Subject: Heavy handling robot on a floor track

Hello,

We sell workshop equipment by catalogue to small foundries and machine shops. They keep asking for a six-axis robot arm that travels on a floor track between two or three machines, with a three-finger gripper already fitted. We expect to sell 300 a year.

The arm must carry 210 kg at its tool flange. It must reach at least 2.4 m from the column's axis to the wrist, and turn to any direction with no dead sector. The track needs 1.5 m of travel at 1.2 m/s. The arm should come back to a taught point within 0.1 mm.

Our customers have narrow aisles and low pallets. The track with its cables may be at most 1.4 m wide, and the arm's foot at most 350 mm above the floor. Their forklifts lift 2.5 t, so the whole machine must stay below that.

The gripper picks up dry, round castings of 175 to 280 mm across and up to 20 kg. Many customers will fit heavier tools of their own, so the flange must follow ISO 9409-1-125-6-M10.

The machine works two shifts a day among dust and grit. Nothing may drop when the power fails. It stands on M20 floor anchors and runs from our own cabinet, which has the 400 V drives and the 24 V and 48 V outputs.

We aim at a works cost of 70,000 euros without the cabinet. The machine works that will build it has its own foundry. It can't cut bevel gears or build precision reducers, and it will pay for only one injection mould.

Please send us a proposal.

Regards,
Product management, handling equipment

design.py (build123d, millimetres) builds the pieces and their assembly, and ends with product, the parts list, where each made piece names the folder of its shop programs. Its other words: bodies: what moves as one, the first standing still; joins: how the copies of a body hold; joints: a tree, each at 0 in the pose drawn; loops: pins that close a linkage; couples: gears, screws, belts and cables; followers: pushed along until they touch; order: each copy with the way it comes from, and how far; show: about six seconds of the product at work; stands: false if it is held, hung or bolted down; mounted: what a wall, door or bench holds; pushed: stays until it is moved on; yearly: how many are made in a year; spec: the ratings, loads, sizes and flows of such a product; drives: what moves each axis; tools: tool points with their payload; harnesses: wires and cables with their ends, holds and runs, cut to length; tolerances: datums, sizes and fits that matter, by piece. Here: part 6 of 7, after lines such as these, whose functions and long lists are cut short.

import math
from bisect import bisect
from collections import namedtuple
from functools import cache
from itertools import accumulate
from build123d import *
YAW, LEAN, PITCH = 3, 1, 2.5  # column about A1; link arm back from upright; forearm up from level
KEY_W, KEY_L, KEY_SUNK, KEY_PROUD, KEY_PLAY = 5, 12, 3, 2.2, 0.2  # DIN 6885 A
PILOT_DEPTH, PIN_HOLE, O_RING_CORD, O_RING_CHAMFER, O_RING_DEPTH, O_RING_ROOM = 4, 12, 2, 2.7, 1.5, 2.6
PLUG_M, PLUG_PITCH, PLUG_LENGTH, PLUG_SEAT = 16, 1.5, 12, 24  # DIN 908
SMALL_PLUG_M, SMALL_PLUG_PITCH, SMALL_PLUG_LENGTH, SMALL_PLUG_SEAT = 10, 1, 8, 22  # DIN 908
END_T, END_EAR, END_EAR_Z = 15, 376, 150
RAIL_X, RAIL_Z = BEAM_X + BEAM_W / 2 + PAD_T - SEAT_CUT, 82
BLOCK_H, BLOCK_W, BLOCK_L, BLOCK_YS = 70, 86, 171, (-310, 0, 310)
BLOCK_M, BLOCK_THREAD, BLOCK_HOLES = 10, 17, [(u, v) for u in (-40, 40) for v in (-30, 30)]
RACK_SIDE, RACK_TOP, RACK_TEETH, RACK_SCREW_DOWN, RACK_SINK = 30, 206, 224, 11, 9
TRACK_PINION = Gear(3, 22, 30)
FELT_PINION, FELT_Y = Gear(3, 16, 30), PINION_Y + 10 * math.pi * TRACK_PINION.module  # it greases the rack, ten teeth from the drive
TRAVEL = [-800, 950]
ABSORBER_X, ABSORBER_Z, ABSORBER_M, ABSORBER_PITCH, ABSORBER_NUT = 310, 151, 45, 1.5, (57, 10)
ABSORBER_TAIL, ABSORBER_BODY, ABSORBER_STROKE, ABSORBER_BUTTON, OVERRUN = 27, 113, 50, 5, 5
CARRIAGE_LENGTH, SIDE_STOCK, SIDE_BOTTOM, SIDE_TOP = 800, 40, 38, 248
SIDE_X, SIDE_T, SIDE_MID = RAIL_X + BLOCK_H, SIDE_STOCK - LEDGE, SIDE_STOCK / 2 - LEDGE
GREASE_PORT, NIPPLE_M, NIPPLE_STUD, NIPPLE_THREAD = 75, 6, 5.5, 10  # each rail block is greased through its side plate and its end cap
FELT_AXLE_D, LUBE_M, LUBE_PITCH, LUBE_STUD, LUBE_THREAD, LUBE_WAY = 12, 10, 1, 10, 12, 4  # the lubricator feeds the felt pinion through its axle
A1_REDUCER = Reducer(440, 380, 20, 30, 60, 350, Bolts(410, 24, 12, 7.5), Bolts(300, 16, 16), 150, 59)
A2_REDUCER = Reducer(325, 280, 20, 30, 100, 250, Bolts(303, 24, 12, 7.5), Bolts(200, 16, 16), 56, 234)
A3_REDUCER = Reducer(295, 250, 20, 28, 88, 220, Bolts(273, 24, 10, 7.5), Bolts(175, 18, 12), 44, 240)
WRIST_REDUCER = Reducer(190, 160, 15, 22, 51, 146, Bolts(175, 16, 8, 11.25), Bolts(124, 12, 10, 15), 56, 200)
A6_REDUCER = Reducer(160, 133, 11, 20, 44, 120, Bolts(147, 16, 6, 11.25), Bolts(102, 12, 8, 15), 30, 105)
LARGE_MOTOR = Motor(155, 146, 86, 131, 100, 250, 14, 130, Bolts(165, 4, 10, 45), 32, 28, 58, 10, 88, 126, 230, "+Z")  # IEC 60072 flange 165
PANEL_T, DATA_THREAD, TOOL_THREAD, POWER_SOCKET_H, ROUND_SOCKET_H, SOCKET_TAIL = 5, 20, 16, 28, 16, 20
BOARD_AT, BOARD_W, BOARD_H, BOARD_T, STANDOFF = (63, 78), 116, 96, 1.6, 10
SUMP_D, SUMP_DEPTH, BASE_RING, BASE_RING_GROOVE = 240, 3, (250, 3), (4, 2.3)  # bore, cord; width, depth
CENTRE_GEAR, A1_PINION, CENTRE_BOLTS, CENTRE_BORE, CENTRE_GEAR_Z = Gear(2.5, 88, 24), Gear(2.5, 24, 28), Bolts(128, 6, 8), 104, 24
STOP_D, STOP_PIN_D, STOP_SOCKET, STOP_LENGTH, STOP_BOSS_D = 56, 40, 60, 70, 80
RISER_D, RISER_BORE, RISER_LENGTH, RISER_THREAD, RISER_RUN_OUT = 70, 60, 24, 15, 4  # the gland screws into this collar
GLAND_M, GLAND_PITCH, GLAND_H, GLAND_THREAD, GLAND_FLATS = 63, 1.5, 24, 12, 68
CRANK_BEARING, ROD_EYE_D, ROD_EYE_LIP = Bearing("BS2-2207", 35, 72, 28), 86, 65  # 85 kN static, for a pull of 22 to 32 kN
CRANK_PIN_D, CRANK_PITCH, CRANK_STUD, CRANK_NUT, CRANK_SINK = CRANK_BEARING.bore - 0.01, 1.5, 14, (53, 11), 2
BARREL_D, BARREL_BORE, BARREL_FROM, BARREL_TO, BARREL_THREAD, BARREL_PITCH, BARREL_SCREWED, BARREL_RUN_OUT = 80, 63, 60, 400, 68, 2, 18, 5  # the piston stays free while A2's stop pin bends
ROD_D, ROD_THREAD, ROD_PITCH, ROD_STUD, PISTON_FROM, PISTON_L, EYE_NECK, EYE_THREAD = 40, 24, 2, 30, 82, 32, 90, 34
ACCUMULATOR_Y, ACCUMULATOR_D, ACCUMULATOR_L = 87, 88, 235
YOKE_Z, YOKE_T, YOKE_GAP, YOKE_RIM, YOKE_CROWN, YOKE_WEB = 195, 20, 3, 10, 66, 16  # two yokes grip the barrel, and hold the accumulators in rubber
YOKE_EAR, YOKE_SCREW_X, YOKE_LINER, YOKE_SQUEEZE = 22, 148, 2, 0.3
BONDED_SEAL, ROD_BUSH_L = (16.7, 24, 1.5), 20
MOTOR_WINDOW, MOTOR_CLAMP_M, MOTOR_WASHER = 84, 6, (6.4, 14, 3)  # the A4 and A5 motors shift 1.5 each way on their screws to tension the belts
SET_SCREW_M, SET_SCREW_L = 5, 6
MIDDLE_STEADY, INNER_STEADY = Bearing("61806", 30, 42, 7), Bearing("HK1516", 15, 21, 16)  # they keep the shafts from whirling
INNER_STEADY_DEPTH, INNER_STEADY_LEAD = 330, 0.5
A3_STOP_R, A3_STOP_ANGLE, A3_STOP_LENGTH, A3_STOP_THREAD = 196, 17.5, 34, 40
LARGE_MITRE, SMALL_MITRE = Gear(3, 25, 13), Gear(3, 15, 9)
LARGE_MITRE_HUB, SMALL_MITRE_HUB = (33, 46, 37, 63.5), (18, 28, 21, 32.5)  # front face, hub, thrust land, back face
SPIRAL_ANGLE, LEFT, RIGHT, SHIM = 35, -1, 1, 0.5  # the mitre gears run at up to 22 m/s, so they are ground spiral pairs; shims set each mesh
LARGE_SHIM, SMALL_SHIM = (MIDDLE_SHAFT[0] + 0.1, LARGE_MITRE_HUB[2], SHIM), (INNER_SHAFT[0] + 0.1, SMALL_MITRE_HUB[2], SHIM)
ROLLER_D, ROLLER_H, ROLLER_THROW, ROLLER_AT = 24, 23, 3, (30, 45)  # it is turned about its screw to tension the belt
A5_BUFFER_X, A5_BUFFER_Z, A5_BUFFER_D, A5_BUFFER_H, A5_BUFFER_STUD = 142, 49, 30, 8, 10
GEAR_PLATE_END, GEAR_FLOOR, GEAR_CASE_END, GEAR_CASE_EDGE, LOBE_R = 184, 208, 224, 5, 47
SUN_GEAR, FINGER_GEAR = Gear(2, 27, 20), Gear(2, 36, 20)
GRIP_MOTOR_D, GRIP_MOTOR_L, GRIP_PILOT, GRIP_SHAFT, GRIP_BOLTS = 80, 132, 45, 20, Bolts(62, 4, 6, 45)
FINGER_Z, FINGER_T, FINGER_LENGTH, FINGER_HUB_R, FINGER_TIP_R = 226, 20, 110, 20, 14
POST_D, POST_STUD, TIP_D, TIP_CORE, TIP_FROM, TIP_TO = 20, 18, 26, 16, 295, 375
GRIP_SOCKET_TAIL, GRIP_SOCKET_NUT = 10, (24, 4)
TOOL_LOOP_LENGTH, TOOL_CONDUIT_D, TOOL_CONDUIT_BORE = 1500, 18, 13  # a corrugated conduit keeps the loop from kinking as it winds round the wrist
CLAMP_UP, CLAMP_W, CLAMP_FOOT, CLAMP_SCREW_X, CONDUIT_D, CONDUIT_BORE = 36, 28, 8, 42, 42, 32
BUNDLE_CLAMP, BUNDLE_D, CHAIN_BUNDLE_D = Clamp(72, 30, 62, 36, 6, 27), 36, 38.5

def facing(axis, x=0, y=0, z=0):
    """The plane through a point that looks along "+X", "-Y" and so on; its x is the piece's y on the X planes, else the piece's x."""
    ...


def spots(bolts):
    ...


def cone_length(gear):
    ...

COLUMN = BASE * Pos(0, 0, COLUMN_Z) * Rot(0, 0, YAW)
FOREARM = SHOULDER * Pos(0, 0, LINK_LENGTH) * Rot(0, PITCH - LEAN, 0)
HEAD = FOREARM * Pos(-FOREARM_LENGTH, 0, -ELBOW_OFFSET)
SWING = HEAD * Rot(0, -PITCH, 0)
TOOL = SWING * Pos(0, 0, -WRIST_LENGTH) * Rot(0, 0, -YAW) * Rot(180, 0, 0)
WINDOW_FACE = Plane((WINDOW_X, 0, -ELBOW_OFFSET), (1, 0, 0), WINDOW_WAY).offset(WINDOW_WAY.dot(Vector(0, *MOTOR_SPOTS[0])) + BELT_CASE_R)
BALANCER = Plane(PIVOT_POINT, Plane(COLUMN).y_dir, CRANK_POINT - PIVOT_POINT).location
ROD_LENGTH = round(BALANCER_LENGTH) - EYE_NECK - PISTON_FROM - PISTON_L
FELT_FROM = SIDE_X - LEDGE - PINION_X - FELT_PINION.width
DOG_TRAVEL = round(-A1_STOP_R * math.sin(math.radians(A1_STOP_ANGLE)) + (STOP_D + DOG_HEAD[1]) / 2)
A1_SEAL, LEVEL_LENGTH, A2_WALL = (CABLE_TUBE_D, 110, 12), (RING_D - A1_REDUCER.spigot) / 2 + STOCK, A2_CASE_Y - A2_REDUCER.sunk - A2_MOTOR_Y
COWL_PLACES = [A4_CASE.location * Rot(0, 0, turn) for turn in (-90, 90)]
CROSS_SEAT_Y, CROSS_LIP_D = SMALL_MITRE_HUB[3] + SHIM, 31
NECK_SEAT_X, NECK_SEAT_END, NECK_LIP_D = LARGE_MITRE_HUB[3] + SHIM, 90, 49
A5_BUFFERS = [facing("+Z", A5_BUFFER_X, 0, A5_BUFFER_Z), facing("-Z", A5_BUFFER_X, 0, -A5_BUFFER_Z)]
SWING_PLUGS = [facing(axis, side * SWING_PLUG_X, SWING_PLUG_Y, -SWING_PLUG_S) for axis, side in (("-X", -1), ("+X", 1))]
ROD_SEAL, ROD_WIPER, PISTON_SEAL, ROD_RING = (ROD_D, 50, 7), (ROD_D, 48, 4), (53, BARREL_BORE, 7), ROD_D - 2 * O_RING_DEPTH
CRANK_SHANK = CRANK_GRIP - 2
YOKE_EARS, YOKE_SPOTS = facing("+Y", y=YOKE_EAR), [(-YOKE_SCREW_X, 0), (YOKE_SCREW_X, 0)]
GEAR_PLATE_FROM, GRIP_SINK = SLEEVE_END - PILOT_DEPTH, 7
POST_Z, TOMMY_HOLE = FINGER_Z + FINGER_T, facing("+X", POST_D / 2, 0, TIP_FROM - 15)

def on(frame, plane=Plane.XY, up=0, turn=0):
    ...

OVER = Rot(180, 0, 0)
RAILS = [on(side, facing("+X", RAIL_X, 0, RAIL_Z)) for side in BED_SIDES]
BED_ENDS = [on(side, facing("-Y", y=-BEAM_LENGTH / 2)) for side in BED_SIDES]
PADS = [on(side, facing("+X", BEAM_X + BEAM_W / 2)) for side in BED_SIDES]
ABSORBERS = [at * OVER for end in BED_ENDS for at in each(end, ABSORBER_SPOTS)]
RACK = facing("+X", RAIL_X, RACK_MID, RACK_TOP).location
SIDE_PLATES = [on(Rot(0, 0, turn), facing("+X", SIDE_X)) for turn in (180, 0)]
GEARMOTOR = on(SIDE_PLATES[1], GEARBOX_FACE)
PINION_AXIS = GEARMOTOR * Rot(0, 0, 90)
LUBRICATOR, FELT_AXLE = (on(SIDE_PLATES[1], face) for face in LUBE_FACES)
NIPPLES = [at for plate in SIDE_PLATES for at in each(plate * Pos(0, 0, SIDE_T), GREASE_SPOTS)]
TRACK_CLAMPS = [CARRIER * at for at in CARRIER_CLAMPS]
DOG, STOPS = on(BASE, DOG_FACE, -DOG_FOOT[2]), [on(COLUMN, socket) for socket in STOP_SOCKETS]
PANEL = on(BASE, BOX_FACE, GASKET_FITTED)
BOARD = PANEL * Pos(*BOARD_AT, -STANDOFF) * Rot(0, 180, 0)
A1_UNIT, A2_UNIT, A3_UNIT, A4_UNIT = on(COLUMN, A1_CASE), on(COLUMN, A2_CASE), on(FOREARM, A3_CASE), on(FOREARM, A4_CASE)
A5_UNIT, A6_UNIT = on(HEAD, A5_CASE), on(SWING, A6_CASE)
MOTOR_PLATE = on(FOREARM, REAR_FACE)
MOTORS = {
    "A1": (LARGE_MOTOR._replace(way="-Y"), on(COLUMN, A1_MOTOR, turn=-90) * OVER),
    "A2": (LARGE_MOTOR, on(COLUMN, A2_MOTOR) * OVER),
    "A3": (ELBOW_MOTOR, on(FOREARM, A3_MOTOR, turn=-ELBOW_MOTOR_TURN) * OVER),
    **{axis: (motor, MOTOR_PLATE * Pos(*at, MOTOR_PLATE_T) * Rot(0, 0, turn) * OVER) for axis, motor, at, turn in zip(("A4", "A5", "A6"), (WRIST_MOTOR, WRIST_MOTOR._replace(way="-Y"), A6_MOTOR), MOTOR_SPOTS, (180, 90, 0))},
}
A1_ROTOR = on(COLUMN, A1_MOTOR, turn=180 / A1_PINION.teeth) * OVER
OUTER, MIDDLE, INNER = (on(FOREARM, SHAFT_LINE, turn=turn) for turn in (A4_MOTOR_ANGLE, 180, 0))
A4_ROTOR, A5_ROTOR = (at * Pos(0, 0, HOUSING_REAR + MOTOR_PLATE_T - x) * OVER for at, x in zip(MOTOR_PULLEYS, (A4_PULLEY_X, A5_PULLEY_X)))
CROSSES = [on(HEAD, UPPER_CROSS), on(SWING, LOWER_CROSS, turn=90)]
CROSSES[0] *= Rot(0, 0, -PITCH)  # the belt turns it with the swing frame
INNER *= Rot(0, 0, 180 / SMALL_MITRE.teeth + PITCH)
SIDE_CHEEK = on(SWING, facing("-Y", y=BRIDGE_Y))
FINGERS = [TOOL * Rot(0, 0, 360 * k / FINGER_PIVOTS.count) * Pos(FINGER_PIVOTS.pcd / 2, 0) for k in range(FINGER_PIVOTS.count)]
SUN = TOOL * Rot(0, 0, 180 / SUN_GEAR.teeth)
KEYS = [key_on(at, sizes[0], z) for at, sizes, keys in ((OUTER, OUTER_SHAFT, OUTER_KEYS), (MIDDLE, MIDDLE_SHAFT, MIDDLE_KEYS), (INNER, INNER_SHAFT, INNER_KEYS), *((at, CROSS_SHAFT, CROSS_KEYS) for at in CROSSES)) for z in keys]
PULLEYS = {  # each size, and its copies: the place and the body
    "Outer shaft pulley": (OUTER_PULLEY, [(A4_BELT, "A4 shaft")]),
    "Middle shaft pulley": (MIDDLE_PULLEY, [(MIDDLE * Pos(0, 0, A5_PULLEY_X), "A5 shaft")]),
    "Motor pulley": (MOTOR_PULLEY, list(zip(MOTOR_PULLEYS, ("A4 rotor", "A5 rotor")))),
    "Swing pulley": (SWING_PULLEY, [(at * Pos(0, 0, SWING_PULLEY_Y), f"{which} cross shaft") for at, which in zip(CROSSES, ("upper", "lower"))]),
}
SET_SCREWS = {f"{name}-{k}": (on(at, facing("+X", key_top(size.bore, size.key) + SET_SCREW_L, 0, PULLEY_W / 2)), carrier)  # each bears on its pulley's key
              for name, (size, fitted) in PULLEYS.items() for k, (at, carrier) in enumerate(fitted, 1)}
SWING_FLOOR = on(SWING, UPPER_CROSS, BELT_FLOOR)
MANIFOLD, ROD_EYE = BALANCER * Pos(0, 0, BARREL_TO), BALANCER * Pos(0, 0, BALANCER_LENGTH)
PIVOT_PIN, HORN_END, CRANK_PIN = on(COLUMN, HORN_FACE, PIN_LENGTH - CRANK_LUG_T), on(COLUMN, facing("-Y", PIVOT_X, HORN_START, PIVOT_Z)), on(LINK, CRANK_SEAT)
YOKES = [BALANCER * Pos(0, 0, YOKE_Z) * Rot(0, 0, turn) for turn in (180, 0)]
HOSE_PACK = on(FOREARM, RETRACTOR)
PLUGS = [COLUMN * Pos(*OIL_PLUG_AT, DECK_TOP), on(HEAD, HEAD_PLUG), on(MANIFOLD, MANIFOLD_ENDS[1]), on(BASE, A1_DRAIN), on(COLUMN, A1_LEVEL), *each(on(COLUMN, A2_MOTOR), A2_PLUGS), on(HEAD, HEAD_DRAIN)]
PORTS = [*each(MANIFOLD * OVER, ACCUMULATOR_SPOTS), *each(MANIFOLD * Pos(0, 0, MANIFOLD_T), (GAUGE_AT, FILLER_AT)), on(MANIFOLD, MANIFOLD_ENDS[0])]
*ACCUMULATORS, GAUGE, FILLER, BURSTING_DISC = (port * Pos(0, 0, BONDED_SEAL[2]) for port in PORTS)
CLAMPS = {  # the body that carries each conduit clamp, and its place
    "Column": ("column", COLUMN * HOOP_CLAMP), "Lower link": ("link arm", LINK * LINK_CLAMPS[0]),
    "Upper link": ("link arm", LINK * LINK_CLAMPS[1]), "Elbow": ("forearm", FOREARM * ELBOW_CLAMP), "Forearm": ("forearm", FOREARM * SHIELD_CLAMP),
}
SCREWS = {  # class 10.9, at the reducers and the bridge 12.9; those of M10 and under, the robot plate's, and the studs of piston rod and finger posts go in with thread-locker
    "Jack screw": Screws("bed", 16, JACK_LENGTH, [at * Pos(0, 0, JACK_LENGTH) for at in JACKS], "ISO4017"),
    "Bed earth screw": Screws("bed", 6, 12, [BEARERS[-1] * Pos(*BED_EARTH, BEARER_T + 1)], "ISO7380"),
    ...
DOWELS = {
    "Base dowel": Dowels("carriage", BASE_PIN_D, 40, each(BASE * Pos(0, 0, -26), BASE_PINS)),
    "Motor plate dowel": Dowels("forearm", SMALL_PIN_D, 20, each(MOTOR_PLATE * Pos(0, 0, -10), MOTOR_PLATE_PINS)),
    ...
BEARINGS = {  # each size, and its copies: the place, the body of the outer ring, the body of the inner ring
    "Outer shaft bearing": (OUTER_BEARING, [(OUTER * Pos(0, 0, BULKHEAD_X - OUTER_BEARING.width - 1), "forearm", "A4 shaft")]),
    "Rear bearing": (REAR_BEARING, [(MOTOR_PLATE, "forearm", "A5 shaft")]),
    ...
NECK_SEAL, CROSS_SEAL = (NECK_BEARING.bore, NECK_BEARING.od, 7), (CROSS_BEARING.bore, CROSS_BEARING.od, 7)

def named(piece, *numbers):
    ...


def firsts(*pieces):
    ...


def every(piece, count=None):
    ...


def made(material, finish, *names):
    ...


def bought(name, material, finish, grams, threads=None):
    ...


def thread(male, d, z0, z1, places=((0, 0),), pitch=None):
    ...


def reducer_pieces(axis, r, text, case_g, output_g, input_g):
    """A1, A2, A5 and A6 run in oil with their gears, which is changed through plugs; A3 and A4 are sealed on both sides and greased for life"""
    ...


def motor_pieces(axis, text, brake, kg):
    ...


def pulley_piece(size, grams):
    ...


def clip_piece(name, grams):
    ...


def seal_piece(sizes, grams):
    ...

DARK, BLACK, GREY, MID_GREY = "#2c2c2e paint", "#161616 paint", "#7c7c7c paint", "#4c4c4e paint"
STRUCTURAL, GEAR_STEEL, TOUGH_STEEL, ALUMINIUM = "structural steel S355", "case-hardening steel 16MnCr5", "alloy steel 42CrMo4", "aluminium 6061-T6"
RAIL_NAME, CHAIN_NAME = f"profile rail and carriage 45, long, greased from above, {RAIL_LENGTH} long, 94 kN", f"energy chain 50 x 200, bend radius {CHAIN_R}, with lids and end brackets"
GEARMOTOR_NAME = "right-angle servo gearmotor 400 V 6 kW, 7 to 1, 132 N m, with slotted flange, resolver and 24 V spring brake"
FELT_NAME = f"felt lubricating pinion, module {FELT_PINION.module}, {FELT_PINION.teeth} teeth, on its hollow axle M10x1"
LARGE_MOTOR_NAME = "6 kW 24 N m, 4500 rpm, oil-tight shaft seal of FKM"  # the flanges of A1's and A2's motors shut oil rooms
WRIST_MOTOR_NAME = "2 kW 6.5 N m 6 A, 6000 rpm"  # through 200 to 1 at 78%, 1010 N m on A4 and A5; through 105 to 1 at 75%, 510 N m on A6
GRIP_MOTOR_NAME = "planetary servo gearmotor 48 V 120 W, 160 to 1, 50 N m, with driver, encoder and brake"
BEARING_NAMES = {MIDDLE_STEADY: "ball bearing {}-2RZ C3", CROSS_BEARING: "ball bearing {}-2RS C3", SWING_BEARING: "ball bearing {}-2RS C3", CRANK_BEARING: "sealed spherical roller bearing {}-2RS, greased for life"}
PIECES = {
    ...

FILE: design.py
    **made(STRUCTURAL, BLACK, "Accumulator yoke"),
    **made("stainless steel 304", "stainless steel", "Loop pan", "Loop liner"),
    "Rail": bought(RAIL_NAME, "bearing steel", "ground steel", 27800),
    "Rail block": bought(RAIL_NAME, "bearing steel", "ground steel", 3600, thread(False, BLOCK_M, BLOCK_H, BLOCK_H - BLOCK_THREAD, BLOCK_HOLES)),
    "Rack": bought(f"gear rack module 3, 30 x 30, {RACK_TEETH} teeth, hardened and ground", "steel C45", "blackened steel", 12900),
    "End buffer": bought("rubber buffer 50 x 50 with M10 stud", "rubber", "black rubber", 150, thread(True, 10, 0, -END_T)),
    "Shock absorber": bought(f"hydraulic safety shock absorber M{ABSORBER_M}x{ABSORBER_PITCH}, stroke {ABSORBER_STROKE}, 1360 J", "steel", "blackened steel", 1400,
                             thread(True, ABSORBER_M, ABSORBER_BODY, -ABSORBER_TAIL, pitch=ABSORBER_PITCH)),
    "Absorber nut": bought(f"locking ring M{ABSORBER_M}x{ABSORBER_PITCH}", "steel", "blackened steel", 70, thread(False, ABSORBER_M, ABSORBER_NUT[1], 0, pitch=ABSORBER_PITCH)),
    "Energy chain lower run": bought(CHAIN_NAME, "PA6-GF30", "#303030 plastic", 3200),
    "Energy chain upper run": bought(CHAIN_NAME, "PA6-GF30", "#303030 plastic", 9800),
    "Track gearmotor": bought(GEARMOTOR_NAME, "steel", "black paint", 26000),
    "Track gearmotor shaft": bought(GEARMOTOR_NAME, "alloy steel", "bright steel", 1500),
    "Felt pinion": bought(FELT_NAME, "felt", "grey felt", 15),
    "Felt pinion axle": bought(FELT_NAME, "steel", "zinc steel", 95, thread(True, LUBE_M, 0, -LUBE_STUD, pitch=LUBE_PITCH)),
    "Lubricator": bought("gas-driven single-point lubricator, 60 ml, M10x1", "PA6", "black plastic", 130, thread(True, LUBE_M, 0, -LUBE_STUD, pitch=LUBE_PITCH)),
    "Grease nipple": bought("grease nipple DIN 71412 A M6", "steel", "zinc steel", 3, thread(True, NIPPLE_M, 0, -NIPPLE_STUD)),
    "Gripper motor": bought(GRIP_MOTOR_NAME, "steel", "black paint", 2900, thread(False, GRIP_BOLTS.m, 0, -14, spots(GRIP_BOLTS))),
    "Gripper motor shaft": bought(GRIP_MOTOR_NAME, "alloy steel", "bright steel", 330),
    **reducer_pieces("A1", A1_REDUCER, "hollow cycloidal reducer size 320, 3136 N m", 17500, 48000, 5000),
    **{name: bought(f"{role} of the A1 reducer's catalogue, module {gear.module}, {gear.teeth} teeth, case-hardened, bore, face and flanks ground to ISO 1328 grade 5", GEAR_STEEL, "ground steel", grams)
       for name, role, gear, grams in (("Centre gear", "centre gear", CENTRE_GEAR, 5400), ("A1 pinion", "input spur gear", A1_PINION, 430))},  # they run at 14 m/s
    **reducer_pieces("A2", A2_REDUCER, "cycloidal reducer size 500, 4900 N m", 14500, 41000, 1400),
    **reducer_pieces("A3", A3_REDUCER, "cycloidal reducer size 380, 3724 N m", 11800, 29000, 1400),
    **reducer_pieces("A4", WRIST_REDUCER, "hollow cycloidal reducer size 100, 1000 N m", 2700, 7000, 520),
    **reducer_pieces("A5", WRIST_REDUCER, "cycloidal reducer size 100, 1000 N m", 2700, 7100, 680),
    **reducer_pieces("A6", A6_REDUCER, "cycloidal reducer size 50, 500 N m", 1800, 4300, 270),
    **motor_pieces("A1", LARGE_MOTOR_NAME, 48, 23), **motor_pieces("A2", LARGE_MOTOR_NAME, 48, 23), **motor_pieces("A3", "4.5 kW 19 N m, 4500 rpm", 32, 19),
    **motor_pieces("A4", WRIST_MOTOR_NAME, 10, 7.5), **motor_pieces("A5", WRIST_MOTOR_NAME, 10, 7.5), **motor_pieces("A6", f"{WRIST_MOTOR_NAME}, hollow shaft", 10, 7.5),
    **{name: pulley_piece(size, grams) for (name, (size, _)), grams in zip(PULLEYS.items(), (330, 450, 500, 230))},
    **{f"{size} {hand} mitre gear": bought(f"ground spiral mitre gear, module {gear.module}, {gear.teeth} teeth, {hand} hand, case-hardened, finish-bored with keyway", GEAR_STEEL, "ground steel", grams)
       for size, gear, grams in (("Large", LARGE_MITRE, 340), ("Small", SMALL_MITRE, 80)) for hand in ("left", "right")},
    **{f"{size} shim": bought("shim ring {:.0f} x {} x {}".format(*sizes), "spring steel", "bright steel", grams) for size, sizes, grams in (("Large", LARGE_SHIM, 1.4), ("Small", SMALL_SHIM, 0.7))},
    "Set screw": {"bought": f"ISO4026 M{SET_SCREW_M}x{SET_SCREW_L}"},
    "Motor washer": bought("hardened thick washer {} x {} x {}".format(*MOTOR_WASHER), "steel", "blackened steel", 3),
    "Jack nut": {"bought": "ISO4035 M16"}, "Earth nut": {"bought": "ISO4032 M6"}, "Yoke nut": {"bought": "ISO4032 M8"}, "Clinch nut": {"bought": "CLINCH M6"},
    "Retainer washer": bought("large washer DIN 9021 M5", "steel", "zinc steel", 1.5),
    "Tension roller": bought(f"sealed tension roller {ROLLER_D} on an eccentric hub", "steel", "bright steel", 60),
    "Inner needle bearing": bought("drawn cup needle bearing {}-2RS, {} x {} x {}".format(*INNER_STEADY), "bearing steel", "bright steel", 15),
    "Motor O-ring": bought(f"O-ring {LARGE_MOTOR.pilot} x {O_RING_CORD}, NBR", "rubber NBR", "black rubber", 2),
    "Motor belt": bought("carbon-corded polyurethane timing belt 8MGT, 12 wide, 456 long", "TPU", "black rubber", 26),
    "Swing belt": bought("high-power timing belt HTD 5M CXP, 15 wide, 365 long", "rubber", "black rubber", 23),
    "Cable tube seal": seal_piece(A1_SEAL, 60), "Neck seal": seal_piece(NECK_SEAL, 20), "Cross seal": seal_piece(CROSS_SEAL, 9),
    "Rod seal": bought("hydraulic rod seal 40 x 50 x 7, polyurethane", "TPU", "blue rubber", 6),
    "Rod wiper": bought("hydraulic wiper {} x {} x {}, polyurethane".format(*ROD_WIPER), "TPU", "blue rubber", 3),
    "Rod O-ring": bought(f"O-ring {ROD_RING:g} x {O_RING_CORD}, NBR 90", "rubber NBR", "black rubber", 0.5),
    "Piston seal": bought("hydraulic piston seal 63 x 53 x 7, polyurethane", "TPU", "blue rubber", 8),
    "Barrel O-ring": bought(f"O-ring {BARREL_THREAD} x {O_RING_CORD}, NBR", "rubber NBR", "black rubber", 1),
    "Accumulator": bought("bladder accumulator 1 litre, 250 bar, nitrogen at 105 bar, with gas valve", "steel", DARK, 4200, thread(True, PLUG_M, 0, -PLUG_LENGTH, pitch=PLUG_PITCH)),
    "Pressure gauge": bought("back-entry pressure gauge 50 mm, 250 bar", "stainless steel", "stainless steel", 130, thread(True, PLUG_M, 0, -PLUG_LENGTH, pitch=PLUG_PITCH)),
    "Filling valve": bought("hydraulic test coupling with check valve and cap, M16x1.5, 630 bar", "steel", "zinc steel", 80, thread(True, PLUG_M, 0, -PLUG_LENGTH, pitch=PLUG_PITCH)),
    "Screw plug": bought("screw plug DIN908 M16x1.5 with seal", "steel", "zinc steel", 24, thread(True, PLUG_M, 0, -PLUG_LENGTH, pitch=PLUG_PITCH)),
    "Small screw plug": bought("screw plug DIN908 M10x1 with seal", "steel", "zinc steel", 7, thread(True, SMALL_PLUG_M, 0, -SMALL_PLUG_LENGTH, pitch=SMALL_PLUG_PITCH)),
    "Bursting disc": bought("bursting disc in a screw plug M16x1.5, 230 bar", "stainless steel", "stainless steel", 50, thread(True, PLUG_M, 0, -PLUG_LENGTH, pitch=PLUG_PITCH)),
    "Bonded seal": bought("bonded seal M16, {} x {} x {}, nitrile, 400 bar".format(*BONDED_SEAL), "steel", "zinc steel", 2),
    "Rod bush": bought(f"wrapped bush 40 x 44 x {ROD_BUSH_L}, PTFE-lined bronze", "bronze", "bronze", 40),
    "Pivot bush": bought("wrapped bush 40 x 44 x 40, PTFE-lined bronze", "bronze", "bronze", 80),
    "Pivot washer": bought("hardened thick washer DIN 6340 M16", "steel", "blackened steel", 64),
    "Crank nut": bought("self-locking slotted shaft nut GUK M35x1.5", "steel", "zinc steel", 85, thread(False, CRANK_BEARING.bore, CRANK_NUT[1], 0, pitch=CRANK_PITCH)),
    "Yoke liner": bought(f"rubber clamp liner {ACCUMULATOR_D} x {YOKE_LINER} x {YOKE_T}", "rubber NBR", "black rubber", 15),
    "Crank circlip": clip_piece("bore circlip DIN 472 72 x 2.5", 18), "Snap ring": clip_piece("shaft snap ring SW 30 x 1.5", 2.5),
    "Neck circlip": clip_piece("bore circlip DIN 472 55 x 2", 8), "Cross circlip": clip_piece("bore circlip DIN 472 35 x 1.5", 3.5),
    "Key": bought(f"parallel key DIN6885 A {KEY_W} x {KEY_W} x {KEY_L}", "steel C45", "bright steel", 2),
    **{f"{axis} stop buffer": bought(f"polyurethane buffer sleeve {STOP_D} x {length} for a pin of {STOP_PIN_D}, 92 Shore A", "TPU", "black rubber", round(1.5 * length))
       for axis, length in (("A1", STOP_LENGTH), ("A2", STOP_LENGTH), ("A3", A3_STOP_LENGTH))},
    "A5 stop buffer": bought(f"polyurethane buffer {A5_BUFFER_D} x {A5_BUFFER_H} with M8 stud, 92 Shore A", "TPU", "black rubber", 22, thread(True, 8, 0, -A5_BUFFER_STUD)),
    "Base O-ring": bought("O-ring {} x {}, NBR".format(*BASE_RING), "rubber NBR", "black rubber", 7),
    "Cable gland": bought(f"split cable gland M{GLAND_M}x{GLAND_PITCH} with insert for several cables, IP54", "PA6", "black plastic", 60, thread(True, GLAND_M, 0, -GLAND_THREAD, pitch=GLAND_PITCH)),
    "Power socket": bought("heavy-duty modular bulkhead socket size 24, 500 V, 12 contacts of 40 A, 24 of 16 A and earth, with shielding frame and six screen clamps", "aluminium", "grey paint", 520),
    "Data socket": bought("M17 panel socket, 4 pins", "brass", "nickel", 35, thread(True, DATA_THREAD, 0, -PANEL_T, pitch=1.5)),
    "Gripper socket": bought("M17 panel socket, 4 pins, long thread", "brass", "nickel", 40, thread(True, DATA_THREAD, 0, -GRIP_SOCKET_TAIL, pitch=1.5)),
    "Gripper socket nut": bought("lock nut M20x1.5, 24 across flats", "brass", "nickel", 6, thread(False, DATA_THREAD, GRIP_SOCKET_NUT[1], 0, pitch=1.5)),
    "Tool socket": bought("M12 panel socket, 4 pins, 4 A", "brass", "nickel", 18, thread(True, TOOL_THREAD, 0, -PANEL_T, pitch=1.5)),
    "Standoff": bought("hexagon standoff M3 x 10, male and female", "brass", "nickel", 2, thread(True, 3, 0, -PANEL_T) + thread(False, 3, STANDOFF, 3)),
    "Finger washer": bought("hardened thick washer DIN 6340 M8", "steel", "blackened steel", 11),
    "Fingertip": bought("rubber grip cap 16 x 80", "rubber NBR", "black rubber", 32),
    "Hose": bought("corrugated protective hose 52 x 42, polyurethane", "TPU", "#202020 rubber", 700),
    "Conduit star": bought(f"slit cable star for hose 52, one hole for conduit {TOOL_CONDUIT_BORE}", "rubber NBR", "black rubber", 28),
    "Cable star": bought("slit cable star for hose 52", "rubber NBR", "black rubber", 30),
    "Hose end clamp": bought("split end clamp for corrugated hose 52 and cable star, with screws", "PA6", "black plastic", 45),
    "Spring seat": bought("split clamp ring for corrugated hose 52", "PA6", "black plastic", 40),
    "Saddle clamp": bought("two-part pipe clamp 75 with ball insert", "PA6", "black plastic", 190),
    "Saddle spacer": bought("spacer sleeve 20 x 8.4 x 75", "aluminium", BLACK, 52),
    "Hose clamp": bought("hinged conduit clamp 52", "PA6", "black plastic", 75),
    "Conduit clamp": bought(f"hinged conduit clamp {CONDUIT_D}", "PA6", "black plastic", 70),
    **{f"{name} cable clamp": bought(f"two-part cable clamp {d:.0f} with elastomer insert", "PA6", "black plastic", grams)
       for name, d, grams in (("Base", BUNDLE_D, 80), ("Chain", CHAIN_BUNDLE_D, 80), ("Track", BUNDLE_D, 80), ("Tool", TOOL_CONDUIT_D, 12))},
    **{f"{name} {which} ring": bought(f"{BEARING_NAMES.get(b, 'ball bearing {}-2RS').format(b.name)}, {b.bore} x {b.od} x {b.width}", "bearing steel", "bright steel", round(share * (b.od ** 2 - b.bore ** 2) * b.width))
       for name, (b, _) in BEARINGS.items() for which, share in (("outer", 0.003), ("inner", 0.0012))},
    **{name: {"bought": f"ISO2338 {p.d}x{p.length}"} for name, p in DOWELS.items() if not p.hardened},
    **{name: bought(f"hardened dowel pin ISO 8734 {p.d} m6 x {p.length}", "bearing steel", "ground steel", round(0.0062 * p.d ** 2 * p.length)) for name, p in DOWELS.items() if p.hardened},
    **{name: {"bought": f"{s.standard} M{s.m}x{s.length}", "finish": "blackened steel" if s.standard == "ISO4762" else "zinc steel"} for name, s in SCREWS.items()},
}
for piece, threads in {
    "A1 reducer input": thread(False, CENTRE_BOLTS.m, -CENTRE_GEAR_Z, 16 - CENTRE_GEAR_Z, spots(CENTRE_BOLTS)),
    "Balancer barrel": thread(False, BARREL_THREAD, BARREL_FROM, BARREL_FROM + BARREL_SCREWED, pitch=BARREL_PITCH) + thread(False, BARREL_THREAD, BARREL_TO, BARREL_TO - BARREL_SCREWED, pitch=BARREL_PITCH),
    "Barrel cap": thread(True, BARREL_THREAD, BARREL_FROM, BARREL_FROM + BARREL_SCREWED, pitch=BARREL_PITCH),
    "Balancer head": thread(True, BARREL_THREAD, -O_RING_CHAMFER, -BARREL_SCREWED, pitch=BARREL_PITCH),
    "Piston rod": thread(True, ROD_THREAD, 0, -ROD_STUD, pitch=ROD_PITCH) + thread(True, ROD_THREAD, ROD_LENGTH, ROD_LENGTH + ROD_STUD, pitch=ROD_PITCH),
    "Piston": thread(False, ROD_THREAD, PISTON_L, 0, pitch=ROD_PITCH),
    "Rod eye": thread(False, ROD_THREAD, -EYE_NECK, EYE_THREAD - EYE_NECK, pitch=ROD_PITCH),
    "Crank pin": thread(True, CRANK_BEARING.bore, -CRANK_SHANK, -CRANK_SHANK - CRANK_STUD, pitch=CRANK_PITCH),
    "Cable riser": thread(False, GLAND_M, RISER_LENGTH, RISER_LENGTH - RISER_THREAD, pitch=GLAND_PITCH),
    "Finger post": thread(True, 12, POST_Z, POST_Z - POST_STUD),
    "Finger": thread(False, 12, FINGER_T, 0, [(FINGER_LENGTH, 0)]),
}.items():
    PIECES[piece]["threads"] = threads


def motor_fixed(axis):
    return [f"{axis} motor {part}-1" for part in ("case", "stator", "brake", "resolver")]


def drive_fixed(axis):
    return firsts(f"{axis} reducer case", f"{axis} O-ring")


CARRIED_CLAMPS = ["Chain cable clamp-1", *every("Track cable clamp", len(TRACK_CLAMPS) - 1)]
BODIES = {
    "bed": firsts("Plain beam"),
    "carriage": every("Rail block", 6) + every("Striker", 4) + every("Standoff", 4) + every("Grease nipple", len(NIPPLES)) + CARRIED_CLAMPS + every("Earth nut", 2) + ["Screw plug-4"]
    + firsts("Side plate", "Drive plate", "Carriage plate", "Robot plate", "Tow arm", "Track gearmotor", "Energy chain upper run", "Base", "Base O-ring", "Stop cover", "Panel gasket", "Connector plate",
             "Power socket", "Data socket", "Tool socket", "Resolver board", "Cable tube", "A1 reducer output", "Base cable clamp", "Loop pan", "Loop liner", "Cable carrier", "Lubricator", "Felt pinion axle"),
    "felt pinion": firsts("Felt pinion"),
    "track pinion": firsts("Track gearmotor shaft", "Track pinion"),
    "stop dog": firsts("Stop dog"),
    "column": firsts("Rotating column", "Cable tube seal", "Tube cover", "Cable riser", "Cable gland", "Conduit bracket", "Pivot pin", "Pivot washer", "A1 stop buffer")
    + named("Screw plug", 1, 5, 6, 7) + every("Stop pin", 3) + every("A2 stop buffer", 2) + every("Motor O-ring", 2)
    + drive_fixed("A1") + drive_fixed("A2") + motor_fixed("A1") + motor_fixed("A2"),
    "A1 input": firsts("A1 reducer input", "Centre gear"),
    "A1 rotor": firsts("A1 motor rotor", "A1 pinion"),
    "link arm": firsts("Link arm", "A2 reducer output", "A3 reducer output", "Crank pin", "Crank spacer", "Crank nut"),
    "A2 rotor": firsts("A2 motor rotor", "A2 reducer input"),
    "balancer": firsts("Balancer barrel", "Barrel cap", "Balancer head", "Barrel O-ring", "Rod seal", "Rod wiper", "Rod bush", "Pressure gauge", "Filling valve", "Bursting disc", "Pivot bush")
    + every("Accumulator", 2) + every("Accumulator yoke", 2) + every("Yoke liner", 2) + every("Yoke nut", 2) + every("Bonded seal", len(PORTS)) + ["Screw plug-3"],
    "balancer rod": firsts("Piston rod", "Rod O-ring", "Piston", "Piston seal", "Rod eye", "Crank circlip"),
    "forearm": firsts("Arm housing", "Forearm tube", "Motor plate", "Window cover", "A3 stop", "A3 stop buffer")
    + firsts("Hose bracket", "Retractor tube", "End cap", "Wear ring", "Spring seat", "Retractor spring", "Hose", "Hose clamp", "Hose end clamp")
    + every("Nose cowl", 2) + firsts("Conduit star", "Cable star") + every("Motor belt", 2) + every("Motor washer", 8) + every("Saddle clamp", 2) + every("Saddle spacer", 2)
    + drive_fixed("A3") + drive_fixed("A4") + [copy for axis in ("A3", "A4", "A5", "A6") for copy in motor_fixed(axis)],
    "A3 rotor": firsts("A3 motor rotor", "A3 reducer input"),
    "wrist head": firsts("Wrist head", "A4 reducer output", "Neck seal", "Neck circlip", "Bearing cartridge", "Cross circlip", "Cross seal")
    + named("Screw plug", 2, 8) + every("A5 stop buffer", 2) + drive_fixed("A5"),
    "A4 shaft": firsts("Outer shaft", "A4 reducer input") + named("Key", 1, 2),
    "A4 rotor": firsts("A4 motor rotor"),
    "swing frame": firsts("Swing frame", "Side cheek", "Belt cover", "Swing belt", "Tension roller", "A5 reducer output") + ["Bearing cartridge-2", "Cross circlip-2", "Cross seal-2"]
    + every("Retainer washer", 2) + every("Small screw plug", 2) + drive_fixed("A6"),
    "A5 input": firsts("A5 reducer input", "Large right mitre gear"),
    "A5 shaft": firsts("Middle shaft", "Large left mitre gear", "Large shim", "Snap ring") + every("Inner needle bearing", 2) + named("Key", 3, 4),
    "A5 rotor": firsts("A5 motor rotor"),
    "flange": firsts("Tool flange", "A6 reducer output", "Gripper adapter", "Gripper body", "Gear plate", "Gear case", "Gripper motor", "Gripper socket", "Gripper socket nut", "Tool cable clamp"),
    "A6 input": ["A6 reducer input-1", "Small left mitre gear-2"],
    "lower cross shaft": ["Cross shaft-2", "Small right mitre gear-2", "Small shim-3"] + named("Key", 9, 10),
    "upper cross shaft": ["Cross shaft-1", "Small right mitre gear-1", "Small shim-2"] + named("Key", 7, 8),
    "A6 rotor": firsts("A6 motor rotor", "Inner shaft", "Small left mitre gear", "Small shim") + named("Key", 5, 6),
    "sun gear": firsts("Gripper motor shaft", "Sun gear"),
    **{f"finger {k}": [f"{piece}-{k}" for piece in ("Finger gear", "Finger", "Finger washer", "Finger post", "Fingertip")] for k in (1, 2, 3)},
}
for piece, fastener in (SCREWS | DOWELS).items():
    BODIES[fastener.body] += every(piece)
for piece, (_, fitted) in BEARINGS.items():
    for k, (_, outside, inside) in enumerate(fitted, 1):
        BODIES[outside] += named(f"{piece} outer ring", k)
        BODIES[inside] += named(f"{piece} inner ring", k)
for k, (wheel, (_, carrier)) in enumerate(SET_SCREWS.items(), 1):
    BODIES[carrier] += [wheel, f"Set screw-{k}"]
for k, (carrier, _) in enumerate(CLAMPS.values(), 1):
    BODIES[carrier] += named("Conduit clamp", k)

KEYED_SHAFTS = [shaft for shaft in firsts("Outer shaft", "Middle shaft", "Inner shaft") + every("Cross shaft", 2) for _ in range(2)]
BEARING_FITS = {
    "Outer shaft bearing": [("Arm housing-1", "Outer shaft-1")], "Rear bearing": [("Motor plate-1", "Middle shaft-1")], "Neck bearing": [("Wrist head-1", "Middle shaft-1")],
    "Nose bearing": [("Large left mitre gear-1", "Inner shaft-1")], "Cross bearing": [(f"Bearing cartridge-{k}", f"Cross shaft-{k}") for k in (1, 2)], "Swing bearing": [("Swing frame-1", "Wrist head-1")],
    "Cover bearing": [("Belt cover-1", shaft) for shaft in every("Cross shaft", 2)], "Steady bearing": [("Outer shaft-1", "Middle shaft-1")],
    "Finger bearing": [(housing, shaft) for housing in firsts("Gear plate", "Gear case") for shaft in every("Finger gear", 3)],
}
PRESSED = [  # hubs are warmed to go on their keyed shafts
    ("Track pinion-1", "Track gearmotor shaft-1"), ("A1 pinion-1", "A1 motor rotor-1"), ("Cable tube-1", "Base-1"), ("Cable tube seal-1", "Rotating column-1"),
    ("Crank bearing outer ring-1", "Rod eye-1"), *zip(every("Yoke liner", 2), every("Accumulator", 2)), ("Pivot bush-1", "Barrel cap-1"), ("Rod bush-1", "Balancer head-1"),
    *((cup, "Middle shaft-1") for cup in every("Inner needle bearing", 2)), *((clinch, "Chain tray-2") for clinch in every("Clinch nut", 2)),
    ("Large left mitre gear-1", "Middle shaft-1"), ("Neck seal-1", "Wrist head-1"), ("Bearing cartridge-1", "Wrist head-1"), ("Bearing cartridge-2", "Swing frame-1"),
    ("Conduit star-1", "Hose-1"), ("Cable star-1", "Hose-1"), *((pin, "Rotating column-1") for pin in every("Stop pin", 3)),
    *zip(["A1 stop buffer-1", *every("A2 stop buffer", 2), "A3 stop buffer-1"], every("Stop pin", 3) + ["A3 stop-1"]),
    ("Small left mitre gear-1", "Inner shaft-1"), *zip(every("Small right mitre gear", 2), every("Cross shaft", 2)),
    *zip(every("Cross seal", 2), every("Bearing cartridge", 2)), *zip(every("Fingertip", 3), every("Finger post", 3)),
    *zip(every("Key", len(KEYS)), KEYED_SHAFTS),
    *((f"{name} {which} ring-{k}", mate) for name, fits in BEARING_FITS.items() for k, pair in enumerate(fits, 1) for which, mate in zip(("outer", "inner"), pair)),
    *((pin, f"{holder}-1") for name, holder in zip(DOWELS, ("Robot plate", "Arm housing", "Swing frame", "Tool flange", "Gear plate", "Arm housing", "Swing frame")) for pin in every(name)),
]
BEAMS = firsts("Plain beam", "Rack beam")
# MAG fillet welds. The frame is stress-relieved, and its seats are milled, before the end plates and the tray bearers go on.
WELDED = [(piece, beam) for beam in BEAMS for piece in every("Foot", 5) + every("Crosspiece", 5) + every("End plate", 2)]
WELDED += [*zip(every("Rail pad", 2), BEAMS), ("Rack pad-1", BEAMS[1]), *zip(every("Tray bearer", 5), every("Foot", 5))]
WELDED += [("Cable riser-1", "Tube cover-1"), ("Loop liner-1", "Loop pan-1")]  # from outside, so that the cables meet no seam
JOINS = [[*pair, "press"] for pair in PRESSED] + [[*pair, "weld"] for pair in WELDED]
# Sliding fits on keys, with retaining compound, so that no press force goes through a bought unit's bearings
JOINS += [["Gripper motor shaft-1", "Sun gear-1", "glue"]]
JOINS += [[f"{axis} reducer input-1", mate, "glue"] for axis, mate in (("A4", "Outer shaft-1"), ("A5", "Large right mitre gear-1"), ("A6", "Small left mitre gear-2"))]
JOINS += [[*pair, "clamp"] for pair in (("Saddle clamp-1", "Retractor tube-1"), ("Saddle clamp-2", "Retractor tube-1"), ("Hose clamp-1", "Hose-1"), ("Hose end clamp-1", "Hose-1"), ("Spring seat-1", "Hose-1"))]


def point(at, *local):
    return [round(v, 4) for v in (at * Pos(*local)).position]


def way(at, *local):
    return [round(v, 7) for v in (at * Pos(*(local or (0, 0, 1)))).position - at.position]


def hinge(name, carrier, moves, at, limits=None, pose=0):
    joint = {"name": name, "type": "hinge", "on": carrier, "moves": moves, "at": point(at), "axis": way(at)}
    return joint | ({"range": [end - pose for end in limits]} if limits else {})


def spindle(name, carrier, at):
    return hinge(name, carrier, name, at)


JOINTS = [  # the track, A1, A2, A3 and A5 have buffered stops just past their ranges
    {"name": "track", "type": "slide", "on": "bed", "moves": "carriage", "at": [SIDE_X, 0, RAIL_Z], "axis": [0, 1, 0], "range": TRAVEL},
    hinge("A1", "carriage", "column", COLUMN, (-185, 185), YAW),
    {"name": "stop dog", "type": "slide", "on": "carriage", "moves": "stop dog", "at": point(DOG), "axis": [0, 1, 0], "range": [-DOG_TRAVEL, DOG_TRAVEL]},
    hinge("A2", "column", "link arm", A2_UNIT * OVER, (-140, -5), -90 - LEAN),
    hinge("A3", "link arm", "forearm", A3_UNIT * OVER, (-120, 155), 90 + LEAN - PITCH),
    hinge("A4", "forearm", "wrist head", A4_UNIT, (-350, 350)),
    hinge("A5", "wrist head", "swing frame", on(HEAD, facing("-Y")), (-125, 125), 90 + PITCH),
    hinge("A6", "swing frame", "flange", A6_UNIT, (-350, 350), YAW),
    hinge("grip", "flange", "finger 1", FINGERS[0] * Pos(0, 0, GEAR_FLOOR), (0, 125)),
    *(spindle(f"finger {k}", "flange", FINGERS[k - 1] * Pos(0, 0, GEAR_FLOOR)) for k in (2, 3)),
    spindle("sun gear", "flange", SUN * Pos(0, 0, GEAR_PLATE_FROM)),
    spindle("track pinion", "carriage", PINION_AXIS), spindle("felt pinion", "carriage", FELT_AXLE * Pos(0, 0, FELT_FROM) * OVER),
    spindle("A1 input", "column", COLUMN), spindle("A1 rotor", "column", A1_ROTOR * OVER),
    spindle("A2 rotor", "column", A2_UNIT * OVER), spindle("A3 rotor", "forearm", A3_UNIT * OVER),
    spindle("A4 shaft", "forearm", A4_UNIT), spindle("A4 rotor", "forearm", A4_ROTOR),
    spindle("A5 input", "wrist head", A5_UNIT), spindle("A5 shaft", "wrist head", on(HEAD, Plane.YZ, NECK_SEAT_X)), spindle("A5 rotor", "forearm", A5_ROTOR * OVER),
    spindle("A6 input", "swing frame", A6_UNIT), spindle("lower cross shaft", "swing frame", CROSSES[1] * Pos(0, 0, CROSS_SEAT_Y)),
    spindle("upper cross shaft", "wrist head", CROSSES[0] * Pos(0, 0, CROSS_SEAT_Y)), spindle("A6 rotor", "wrist head", on(HEAD, Plane.YZ, LARGE_MITRE_HUB[0])),
    spindle("balancer", "column", on(BALANCER, facing("+X"))),
    {"name": "balancer rod", "type": "slide", "on": "balancer", "moves": "balancer rod", "at": point(MANIFOLD), "axis": way(BALANCER)},
]


def couple(follows, drive, ratio, follower, driver, **more):
    return {"follows": follows, "drive": drive, "between": [follower, driver], **({"ratio": ratio} if ratio else {}), **more}


def reduction(axis, follows, ratio):
    return couple(follows, axis, ratio, f"{axis} reducer input-1", f"{axis} reducer output-1", unit=True)


# The wrist's shafts are counted against the link that they drive from; the controller adds the turns that A4 and A5 pass on to the later motors
COUPLES = [
    couple("track pinion", "track", 360 / (math.pi * TRACK_PINION.module * TRACK_PINION.teeth), "Track pinion-1", "Rack-1"),
    couple("felt pinion", "track", 360 / (math.pi * FELT_PINION.module * FELT_PINION.teeth), "Felt pinion-1", "Rack-1"),
    reduction("A1", "A1 input", -A1_REDUCER.ratio),
    couple("A1 rotor", "A1 input", -CENTRE_GEAR.teeth / A1_PINION.teeth, "A1 pinion-1", "Centre gear-1"),
    reduction("A2", "A2 rotor", A2_REDUCER.ratio), reduction("A3", "A3 rotor", -A3_REDUCER.ratio),
    reduction("A4", "A4 shaft", WRIST_REDUCER.ratio),
    couple("A4 rotor", "A4 shaft", None, "Motor pulley-1", "Outer shaft pulley-1", belt="Motor belt-1"),
    reduction("A5", "A5 input", WRIST_REDUCER.ratio),
    couple("A5 shaft", "A5 input", -1, "Large left mitre gear-1", "Large right mitre gear-1"),
    couple("A5 rotor", "A5 shaft", None, "Motor pulley-2", "Middle shaft pulley-1", belt="Motor belt-2"),
    reduction("A6", "A6 input", A6_REDUCER.ratio),
    couple("lower cross shaft", "A6 input", -1, "Small right mitre gear-2", "Small left mitre gear-2"),
    couple("upper cross shaft", "lower cross shaft", None, "Swing pulley-1", "Swing pulley-2", belt="Swing belt-1"),
    couple("A6 rotor", "upper cross shaft", -1, "Small left mitre gear-1", "Small right mitre gear-1"),
    couple("sun gear", "grip", -FINGER_GEAR.teeth / SUN_GEAR.teeth, "Sun gear-1", "Finger gear-1"),
    *(couple(f"finger {k}", "sun gear", -SUN_GEAR.teeth / FINGER_GEAR.teeth, f"Finger gear-{k}", "Sun gear-1") for k in (2, 3)),
]


def drive(axis, rated, peak, speed, by=None, **more):
    return {"joint": axis, "by": by or firsts(f"{axis} motor stator", f"{axis} motor rotor"), "rated": rated, "peak": peak, "speed": speed, "brake": True, **more}


DRIVES = [  # the counterbalance takes the greater part of the weight off A2
    drive("track", 4000, 9000, 1500, firsts("Track gearmotor", "Track gearmotor shaft")),
    drive("A1", 3136, 7840, 123), drive("A2", 4900, 12250, 115), drive("A3", 3724, 9310, 112),
    drive("A4", 1000, 2500, 179), drive("A5", 1000, 2500, 172, **{"with": "A4"}), drive("A6", 500, 1200, 219, **{"with": "A4"}),
    drive("grip", 60, 120, 90, firsts("Gripper motor", "Gripper motor shaft")),
]


def put(what, at=None, travel=100, local=(0, 0, 1)):
    """A step of the order: the copies come from the side that `local` points to in the frame `at`."""
    step = {"put": [what] if isinstance(what, str) else what}
    return step | ({"from": way(at, *local), "travel": travel} if at is not None else {})


def lead(what, at, *moves):
    return put(what) | {"path": [way(at, *move) for move in moves]}

def in_head(what, onto):
    """It goes in at the open side of the wrist head, and then back onto its shaft."""
    return lead(what, HEAD, (-onto, 0, 0), (0, -130, 0))


def fasten(*names):
    return [put(every(name), (SCREWS | DOWELS)[name].places[0], (SCREWS | DOWELS)[name].length + 30) for name in names]


def one_by_one(name, travel=0):
    return [put(copy, at, travel or SCREWS[name].length + 10) for copy, at in zip(every(name), SCREWS[name].places)]


def rail_screws(name, *blocks):
    """The blocks are slid along to uncover the screws under them."""
    hidden = [copy for copy, at in zip(every(name), SCREWS[name].places) if abs(at.position.Y) < CARRIAGE_LENGTH / 2 + 10]
    aside = {copy: [0, CARRIAGE_LENGTH + 30, 0] for copy in named("Rail block", *blocks)}
    return [put([copy for copy in every(name) if copy not in hidden], SCREWS[name].places[0]), put(hidden, SCREWS[name].places[0]) | {"aside": aside}]


def group(name, *steps):
    return {"group": name, "steps": list(steps)}


def bearing_in(name, k=1, sense=1, travel=60):
    return put([f"{name} outer ring-{k}", f"{name} inner ring-{k}"], BEARINGS[name][1][k - 1][0], travel, (0, 0, sense))


def absorber_in(k):
    at = ABSORBERS[k - 1]
    absorber = group(f"absorber {k}", put(f"Shock absorber-{k}"), put(f"Absorber nut-{k}", at * OVER, 50))
    return [absorber, lead(f"@absorber {k}", UP, way(at, 0, 0, ABSORBER_TAIL + 3), (math.copysign(200, at.position.X), 0, 0)), put(f"Absorber nut-{k + 4}", at * OVER, 30)]


def meshing(gear, hand, at):
    """A spiral gear is turned as it goes into mesh."""
    return {"lead": round(hand * 2 * math.pi * (cone_length(gear) - gear.width / 2) / math.tan(math.radians(SPIRAL_ANGLE))), "at": point(at)}


def reducer_in(axis, at, *fitted, turning=()):
    parts = firsts(*(f"{axis} reducer {part}" for part in ("case", "output", "input")))
    return [group(f"{axis} reducer", put(parts), put(f"{axis} O-ring-1", at * OVER, 130), *fitted), put(f"@{axis} reducer", at, 200) | dict(turning), *fasten(f"{axis} case screw")]


def motor_in(axis, *fitted, washers=None):
    rear = MOTORS[axis][1] * OVER
    fixings = [put(what, rear, 300) for what in (washers, every(f"{axis} motor screw")) if what]
    return [group(f"{axis} motor", put(motor_fixed(axis) + firsts(f"{axis} motor rotor")), *fitted), put(f"@{axis} motor", rear, 400), *fixings]


def pulley_on(wheel, shaft):
    k = list(SET_SCREWS).index(wheel) + 1
    return [group(f"pulley {k}", put(wheel), put(f"Set screw-{k}", SET_SCREWS[wheel][0], 40)), put(f"@pulley {k}", shaft)]


def clamp_on(*names):
    return [step for name in names for step in (put(f"Conduit clamp-{list(CLAMPS).index(name) + 1}", CLAMPS[name][1]), *fasten(f"{name} clamp screw"))]


def key_in(k, *onward):
    return lead(f"Key-{k}", KEYS[k - 1], (0, 0, 4), *onward) if onward else put(f"Key-{k}", KEYS[k - 1], 60)


def cartridge_in(k):
    at = CROSSES[k - 1]
    shaft = group(f"geared shaft {k}", put(f"Cross shaft-{k}"), key_in(5 + 2 * k), put(f"Small right mitre gear-{k}", at * OVER), put(f"Small shim-{k + 1}", at))
    steps = [put(f"Bearing cartridge-{k}"), bearing_in("Cross bearing", k), put(f"Cross circlip-{k}", at), shaft, put(f"@geared shaft {k}", at * OVER), put(f"Cross seal-{k}", at), key_in(6 + 2 * k)]
    return [group(f"cross shaft {k}", *steps), put(f"@cross shaft {k}", at) | meshing(SMALL_MITRE, RIGHT, at)]


UP = Pos()
TRACK_STEPS = [
    put(every("Foot", 5)), put(BEAMS, UP, 300), put(every("Crosspiece", 5), UP, 300), put("Rail pad-1", PADS[0]), put(["Rail pad-2", "Rack pad-1"], PADS[1]),
    *(put(f"End plate-{k}", at) for k, at in enumerate(BED_ENDS, 1)), put(every("Tray bearer", 5), UP),
    put(["Rail-1", *named("Rail block", 1, 2, 3)], RAILS[0], 200), put(["Rail-2", *named("Rail block", 4, 5, 6)], RAILS[1], 200), put("Rack-1", RACK, 200),
    *rail_screws("Left rail screw", 1, 2, 3), *rail_screws("Right rail screw", 4, 5, 6), *fasten("Rack screw"),
    put(named("End buffer", 1, 2), BED_ENDS[0] * OVER, 40), put(named("End buffer", 3, 4), BED_ENDS[1] * OVER, 40),
    *(step for k in (1, 2, 3, 4) for step in absorber_in(k)),
    put(["Deck-1", *every("Rail cover", 2), "Chain tray-1"], UP), group("tray", put("Chain tray-2"), put(every("Clinch nut", 2), OVER)), put("@tray", UP), *fasten("Cover screw", "Bed earth screw"),
    group("left side", put("Side plate-1"), put(named("Striker", 1, 2), SIDE_PLATES[0] * OVER), *fasten("Left striker screw")), put("@left side", SIDE_PLATES[0]),
    group("right side", put("Drive plate-1"), put(named("Striker", 3, 4), SIDE_PLATES[1] * OVER), *fasten("Right striker screw", "Mesh screw"), put(firsts("Felt pinion axle", "Felt pinion"), FELT_AXLE)),
    put("@right side", SIDE_PLATES[1]), put(named("Grease nipple", 1, 2, 3), SIDE_PLATES[0]), put(named("Grease nipple", 4, 5, 6), SIDE_PLATES[1]),
    *fasten("Left block screw", "Right block screw"), put(every("Jack nut", 10), UP, 20), *one_by_one("Jack screw"),
    group("track drive", put(firsts("Track gearmotor", "Track gearmotor shaft")), put("Track pinion-1", GEARMOTOR * OVER)), put("@track drive", GEARMOTOR, 200), *fasten("Gearmotor screw"), put("Lubricator-1", LUBRICATOR),
    lead("Energy chain lower run-1", UP, (0, 0, 5), (0, 400, 0), (0, 0, 100)), *fasten("Chain anchor screw"),
    group("carriage plate", put("Carriage plate-1"), put("Cable carrier-1", OVER), *fasten("Carrier screw"), put(CARRIED_CLAMPS, UP), *fasten("Track clamp screw")),
    put("@carriage plate", UP), *fasten("Carriage screw"), put("Robot plate-1", UP), *fasten("Robot plate screw", "Base dowel"),
]
COLUMN_STEPS = [
    put("Rotating column-1"), put("Stop pin-1", STOPS[0]), put("A1 stop buffer-1", STOPS[0]), put(named("Stop pin", 2, 3), A2_UNIT), put(every("A2 stop buffer", 2), A2_UNIT),
    *reducer_in("A1", A1_UNIT, put("Centre gear-1", UP), *fasten("Centre gear screw")),
    group("base", put("Base-1"), put(firsts("Cable tube", "Base O-ring", "Stop dog"), UP), put("Stop cover-1", UP), *fasten("Stop cover screw"), put("Screw plug-4", PLUGS[3])),
    put("@base", A1_UNIT, 250), *fasten("A1 output screw"), put("Base cable clamp-1", OVER, 200), *fasten("Base clamp screw"),
    put(firsts("Cable tube seal", "Screw plug"), UP, 400), put("Screw plug-5", PLUGS[4]), *motor_in("A1", put("A1 pinion-1", A1_ROTOR), put("Motor O-ring-1", A1_ROTOR)),
    *reducer_in("A2", A2_UNIT), *motor_in("A2", put("Motor O-ring-2", A2_UNIT)), put(named("Screw plug", 6, 7), PLUGS[5], 300),
    group("tube cover", put("Tube cover-1"), put("Cable riser-1", UP), put("Cable gland-1", UP)), put("@tube cover", UP, 400), *fasten("Tube cover screw"),
    put("Conduit bracket-1", UP, 300), *fasten("Conduit bracket screw"),
]
WRIST_STEPS = [
    put("Wrist head-1"), bearing_in("Neck bearing", travel=200), put("Neck circlip-1", MIDDLE, 200),
    group("middle shaft", put("Middle shaft-1"), put("Inner needle bearing-1", MIDDLE * OVER, INNER_STEADY_DEPTH + 40), put("Inner needle bearing-2", MIDDLE, INNER_STEADY_DEPTH + 40), put("Snap ring-1", MIDDLE * OVER)),
    put("@middle shaft", MIDDLE, 220), put("Neck seal-1", MIDDLE, 1150),
    in_head("Large shim-1", 40), key_in(3, (0, -40, 0), (0, 0, 100)), in_head("Large left mitre gear-1", 40),
    in_head(firsts("Nose bearing outer ring", "Nose bearing inner ring"), 25),  # once the gear is cold, a draw bolt through the middle shaft pulls it in
    put("Inner shaft-1", INNER, 1200), in_head("Small shim-1", 25), key_in(5, (0, -25, 0), (0, 0, -120)), in_head("Small left mitre gear-1", 25),
    *cartridge_in(1), *reducer_in("A5", A5_UNIT, put("Large right mitre gear-1", A5_UNIT * OVER), turning=meshing(LARGE_MITRE, RIGHT, A5_UNIT)), put("Screw plug-2", PLUGS[1]), put("Screw plug-8", PLUGS[7]),
]
SWING_STEPS = [
    put("Swing frame-1"), *cartridge_in(2), *reducer_in("A6", A6_UNIT, put("Small left mitre gear-2", A6_UNIT * OVER), turning=meshing(SMALL_MITRE, LEFT, A6_UNIT)), put("Tool flange-1", TOOL), *fasten("A6 output screw", "Flange dowel"),
    *(put(f"Small screw plug-{k}", on(SWING, port)) for k, port in enumerate(SWING_PLUGS, 1)),
]
FOREARM_STEPS = [
    put("Arm housing-1"), bearing_in("Outer shaft bearing", travel=100), *reducer_in("A3", A3_UNIT), *motor_in("A3"),
    *fasten("A3 stop dowel"), put("A3 stop-1", A3_UNIT), *fasten("A3 stop screw"), put("A3 stop buffer-1", A3_UNIT),
    put("Forearm tube-1", A4_UNIT), put(every("Forearm tube screw"), A4_UNIT, 400),
    group("outer shaft", put("Outer shaft-1"), bearing_in("Steady bearing", sense=-1), key_in(1)), put("@outer shaft", A4_UNIT, 900), *reducer_in("A4", A4_UNIT),
    key_in(2, (0, 80, 0)), *pulley_on("Outer shaft pulley-1", OUTER),
    group("wrist", *WRIST_STEPS), put("@wrist", A4_UNIT, 1000), *one_by_one("A4 output screw"), *(put(f"A5 stop buffer-{k}", on(HEAD, at)) for k, at in enumerate(A5_BUFFERS, 1)),
    key_in(4, (0, 80, 0)), *pulley_on("Middle shaft pulley-1", MIDDLE), key_in(6),
    put(every("Motor belt", 2)) | {"in_place": "wound"}, *fasten("Motor plate dowel"),  # the endless belts are hung over the pulleys
    group("motor plate", put("Motor plate-1"), bearing_in("Rear bearing", sense=-1)), put("@motor plate", MOTOR_PLATE), *fasten("Motor plate screw"),
    *motor_in("A6"), *motor_in("A4", *pulley_on("Motor pulley-1", A4_ROTOR), washers=named("Motor washer", 1, 2, 3, 4)),
    *motor_in("A5", *pulley_on("Motor pulley-2", A5_ROTOR), washers=named("Motor washer", 5, 6, 7, 8)), put("Window cover-1", on(FOREARM, WINDOW_FACE)), *fasten("Window screw"),
    group("swing frame", *SWING_STEPS), put("@swing frame", CROSSES[0], 250), bearing_in("Swing bearing"), put("Side cheek-1", SIDE_CHEEK),
    *fasten("Bridge dowel", "A5 output screw", "Bridge screw"),
    put(every("Retainer washer", 2), SWING_FLOOR), *fasten("Retainer screw"), *pulley_on("Swing pulley-1", SWING_FLOOR), *pulley_on("Swing pulley-2", SWING_FLOOR),
    put("Swing belt-1") | {"in_place": "wound"},  # the endless belt slides on together with its two pulleys
    put("Tension roller-1", SWING_FLOOR), *fasten("Roller screw", "Belt cover dowel"),
    *(bearing_in("Cover bearing", k) for k in (1, 2)), put("Belt cover-1", CROSSES[0]), *fasten("Belt cover screw"),  # the bearings are pressed on by their inner rings, and the cover slides over them
    *(put(f"Nose cowl-{k}", FOREARM * at, 120, (0, 1, 0)) for k, at in enumerate(COWL_PLACES, 1)), *one_by_one("Cowl screw"),
]
BALANCER_STEPS = [
    put("Balancer head-1"), put("Rod bush-1", BALANCER * OVER), put("Rod seal-1", BALANCER), put("Rod wiper-1", BALANCER), put("Barrel O-ring-1", BALANCER * OVER),
    group("piston", put("Piston rod-1"), put("Rod O-ring-1", BALANCER * OVER), put("Piston-1", BALANCER * OVER), put("Piston seal-1", BALANCER * OVER)), put("@piston", BALANCER * OVER, 320),
    put("Balancer barrel-1", BALANCER * OVER, 320), put("Barrel cap-1", BALANCER * OVER), put("Rod eye-1", BALANCER), put("Pivot bush-1", BALANCER, local=(1, 0, 0)),
    bearing_in("Crank bearing", sense=-1), put("Crank circlip-1", CRANK_PIN * OVER), put("Crank spacer-1", CRANK_PIN),
    *(put(f"Bonded seal-{k}", port) for k, port in enumerate(PORTS, 1)),
    put(every("Accumulator", 2), BALANCER * OVER, 400), put(firsts("Pressure gauge", "Filling valve"), BALANCER), put("Screw plug-3", PLUGS[2]), put("Bursting disc-1", BURSTING_DISC),
    put(every("Yoke liner", 2), BALANCER * OVER, 250), *(put(f"Accumulator yoke-{k}", on(at, YOKE_EARS)) for k, at in enumerate(YOKES, 1)), *fasten("Yoke screw"), put(every("Yoke nut", 2), on(YOKES[1], YOKE_EARS)),
]
PANEL_STEPS = [
    put("Connector plate-1"), put(firsts("Power socket", "Data socket", "Tool socket"), PANEL), put(every("Standoff", 4), BOARD), put("Resolver board-1", BOARD), *fasten("Socket screw", "Panel earth screw", "Board screw"),
    put(every("Earth nut", 2), PANEL),
]
RETRACTOR_STEPS = [
    put("Retractor tube-1"), put(every("Saddle clamp", 2), HOSE_PACK, 900), put("End cap-1", HOSE_PACK * OVER), put("Spring seat-1", HOSE_PACK, 900), put("Retractor spring-1", HOSE_PACK, 900), put("Wear ring-1", HOSE_PACK),
    *one_by_one("Retractor screw"),
]
GEAR_HEAD_STEPS = [
    put("Gear plate-1"), put(firsts("Gripper motor", "Gripper motor shaft"), TOOL * OVER), *fasten("Gripper motor screw", "Gear case dowel"), put("Sun gear-1", TOOL),
    *(step for k in (1, 2, 3) for step in (group(f"finger shaft {k}", put(f"Finger gear-{k}"), bearing_in("Finger bearing", k, -1), bearing_in("Finger bearing", k + 3)), put(f"@finger shaft {k}", TOOL))),
    put("Gear case-1", TOOL),
    *(put(every(piece, 3), TOOL) for piece in ("Finger", "Finger washer", "Finger post", "Fingertip")), *fasten("Finger 1 screw", "Finger 2 screw", "Finger 3 screw"),
]
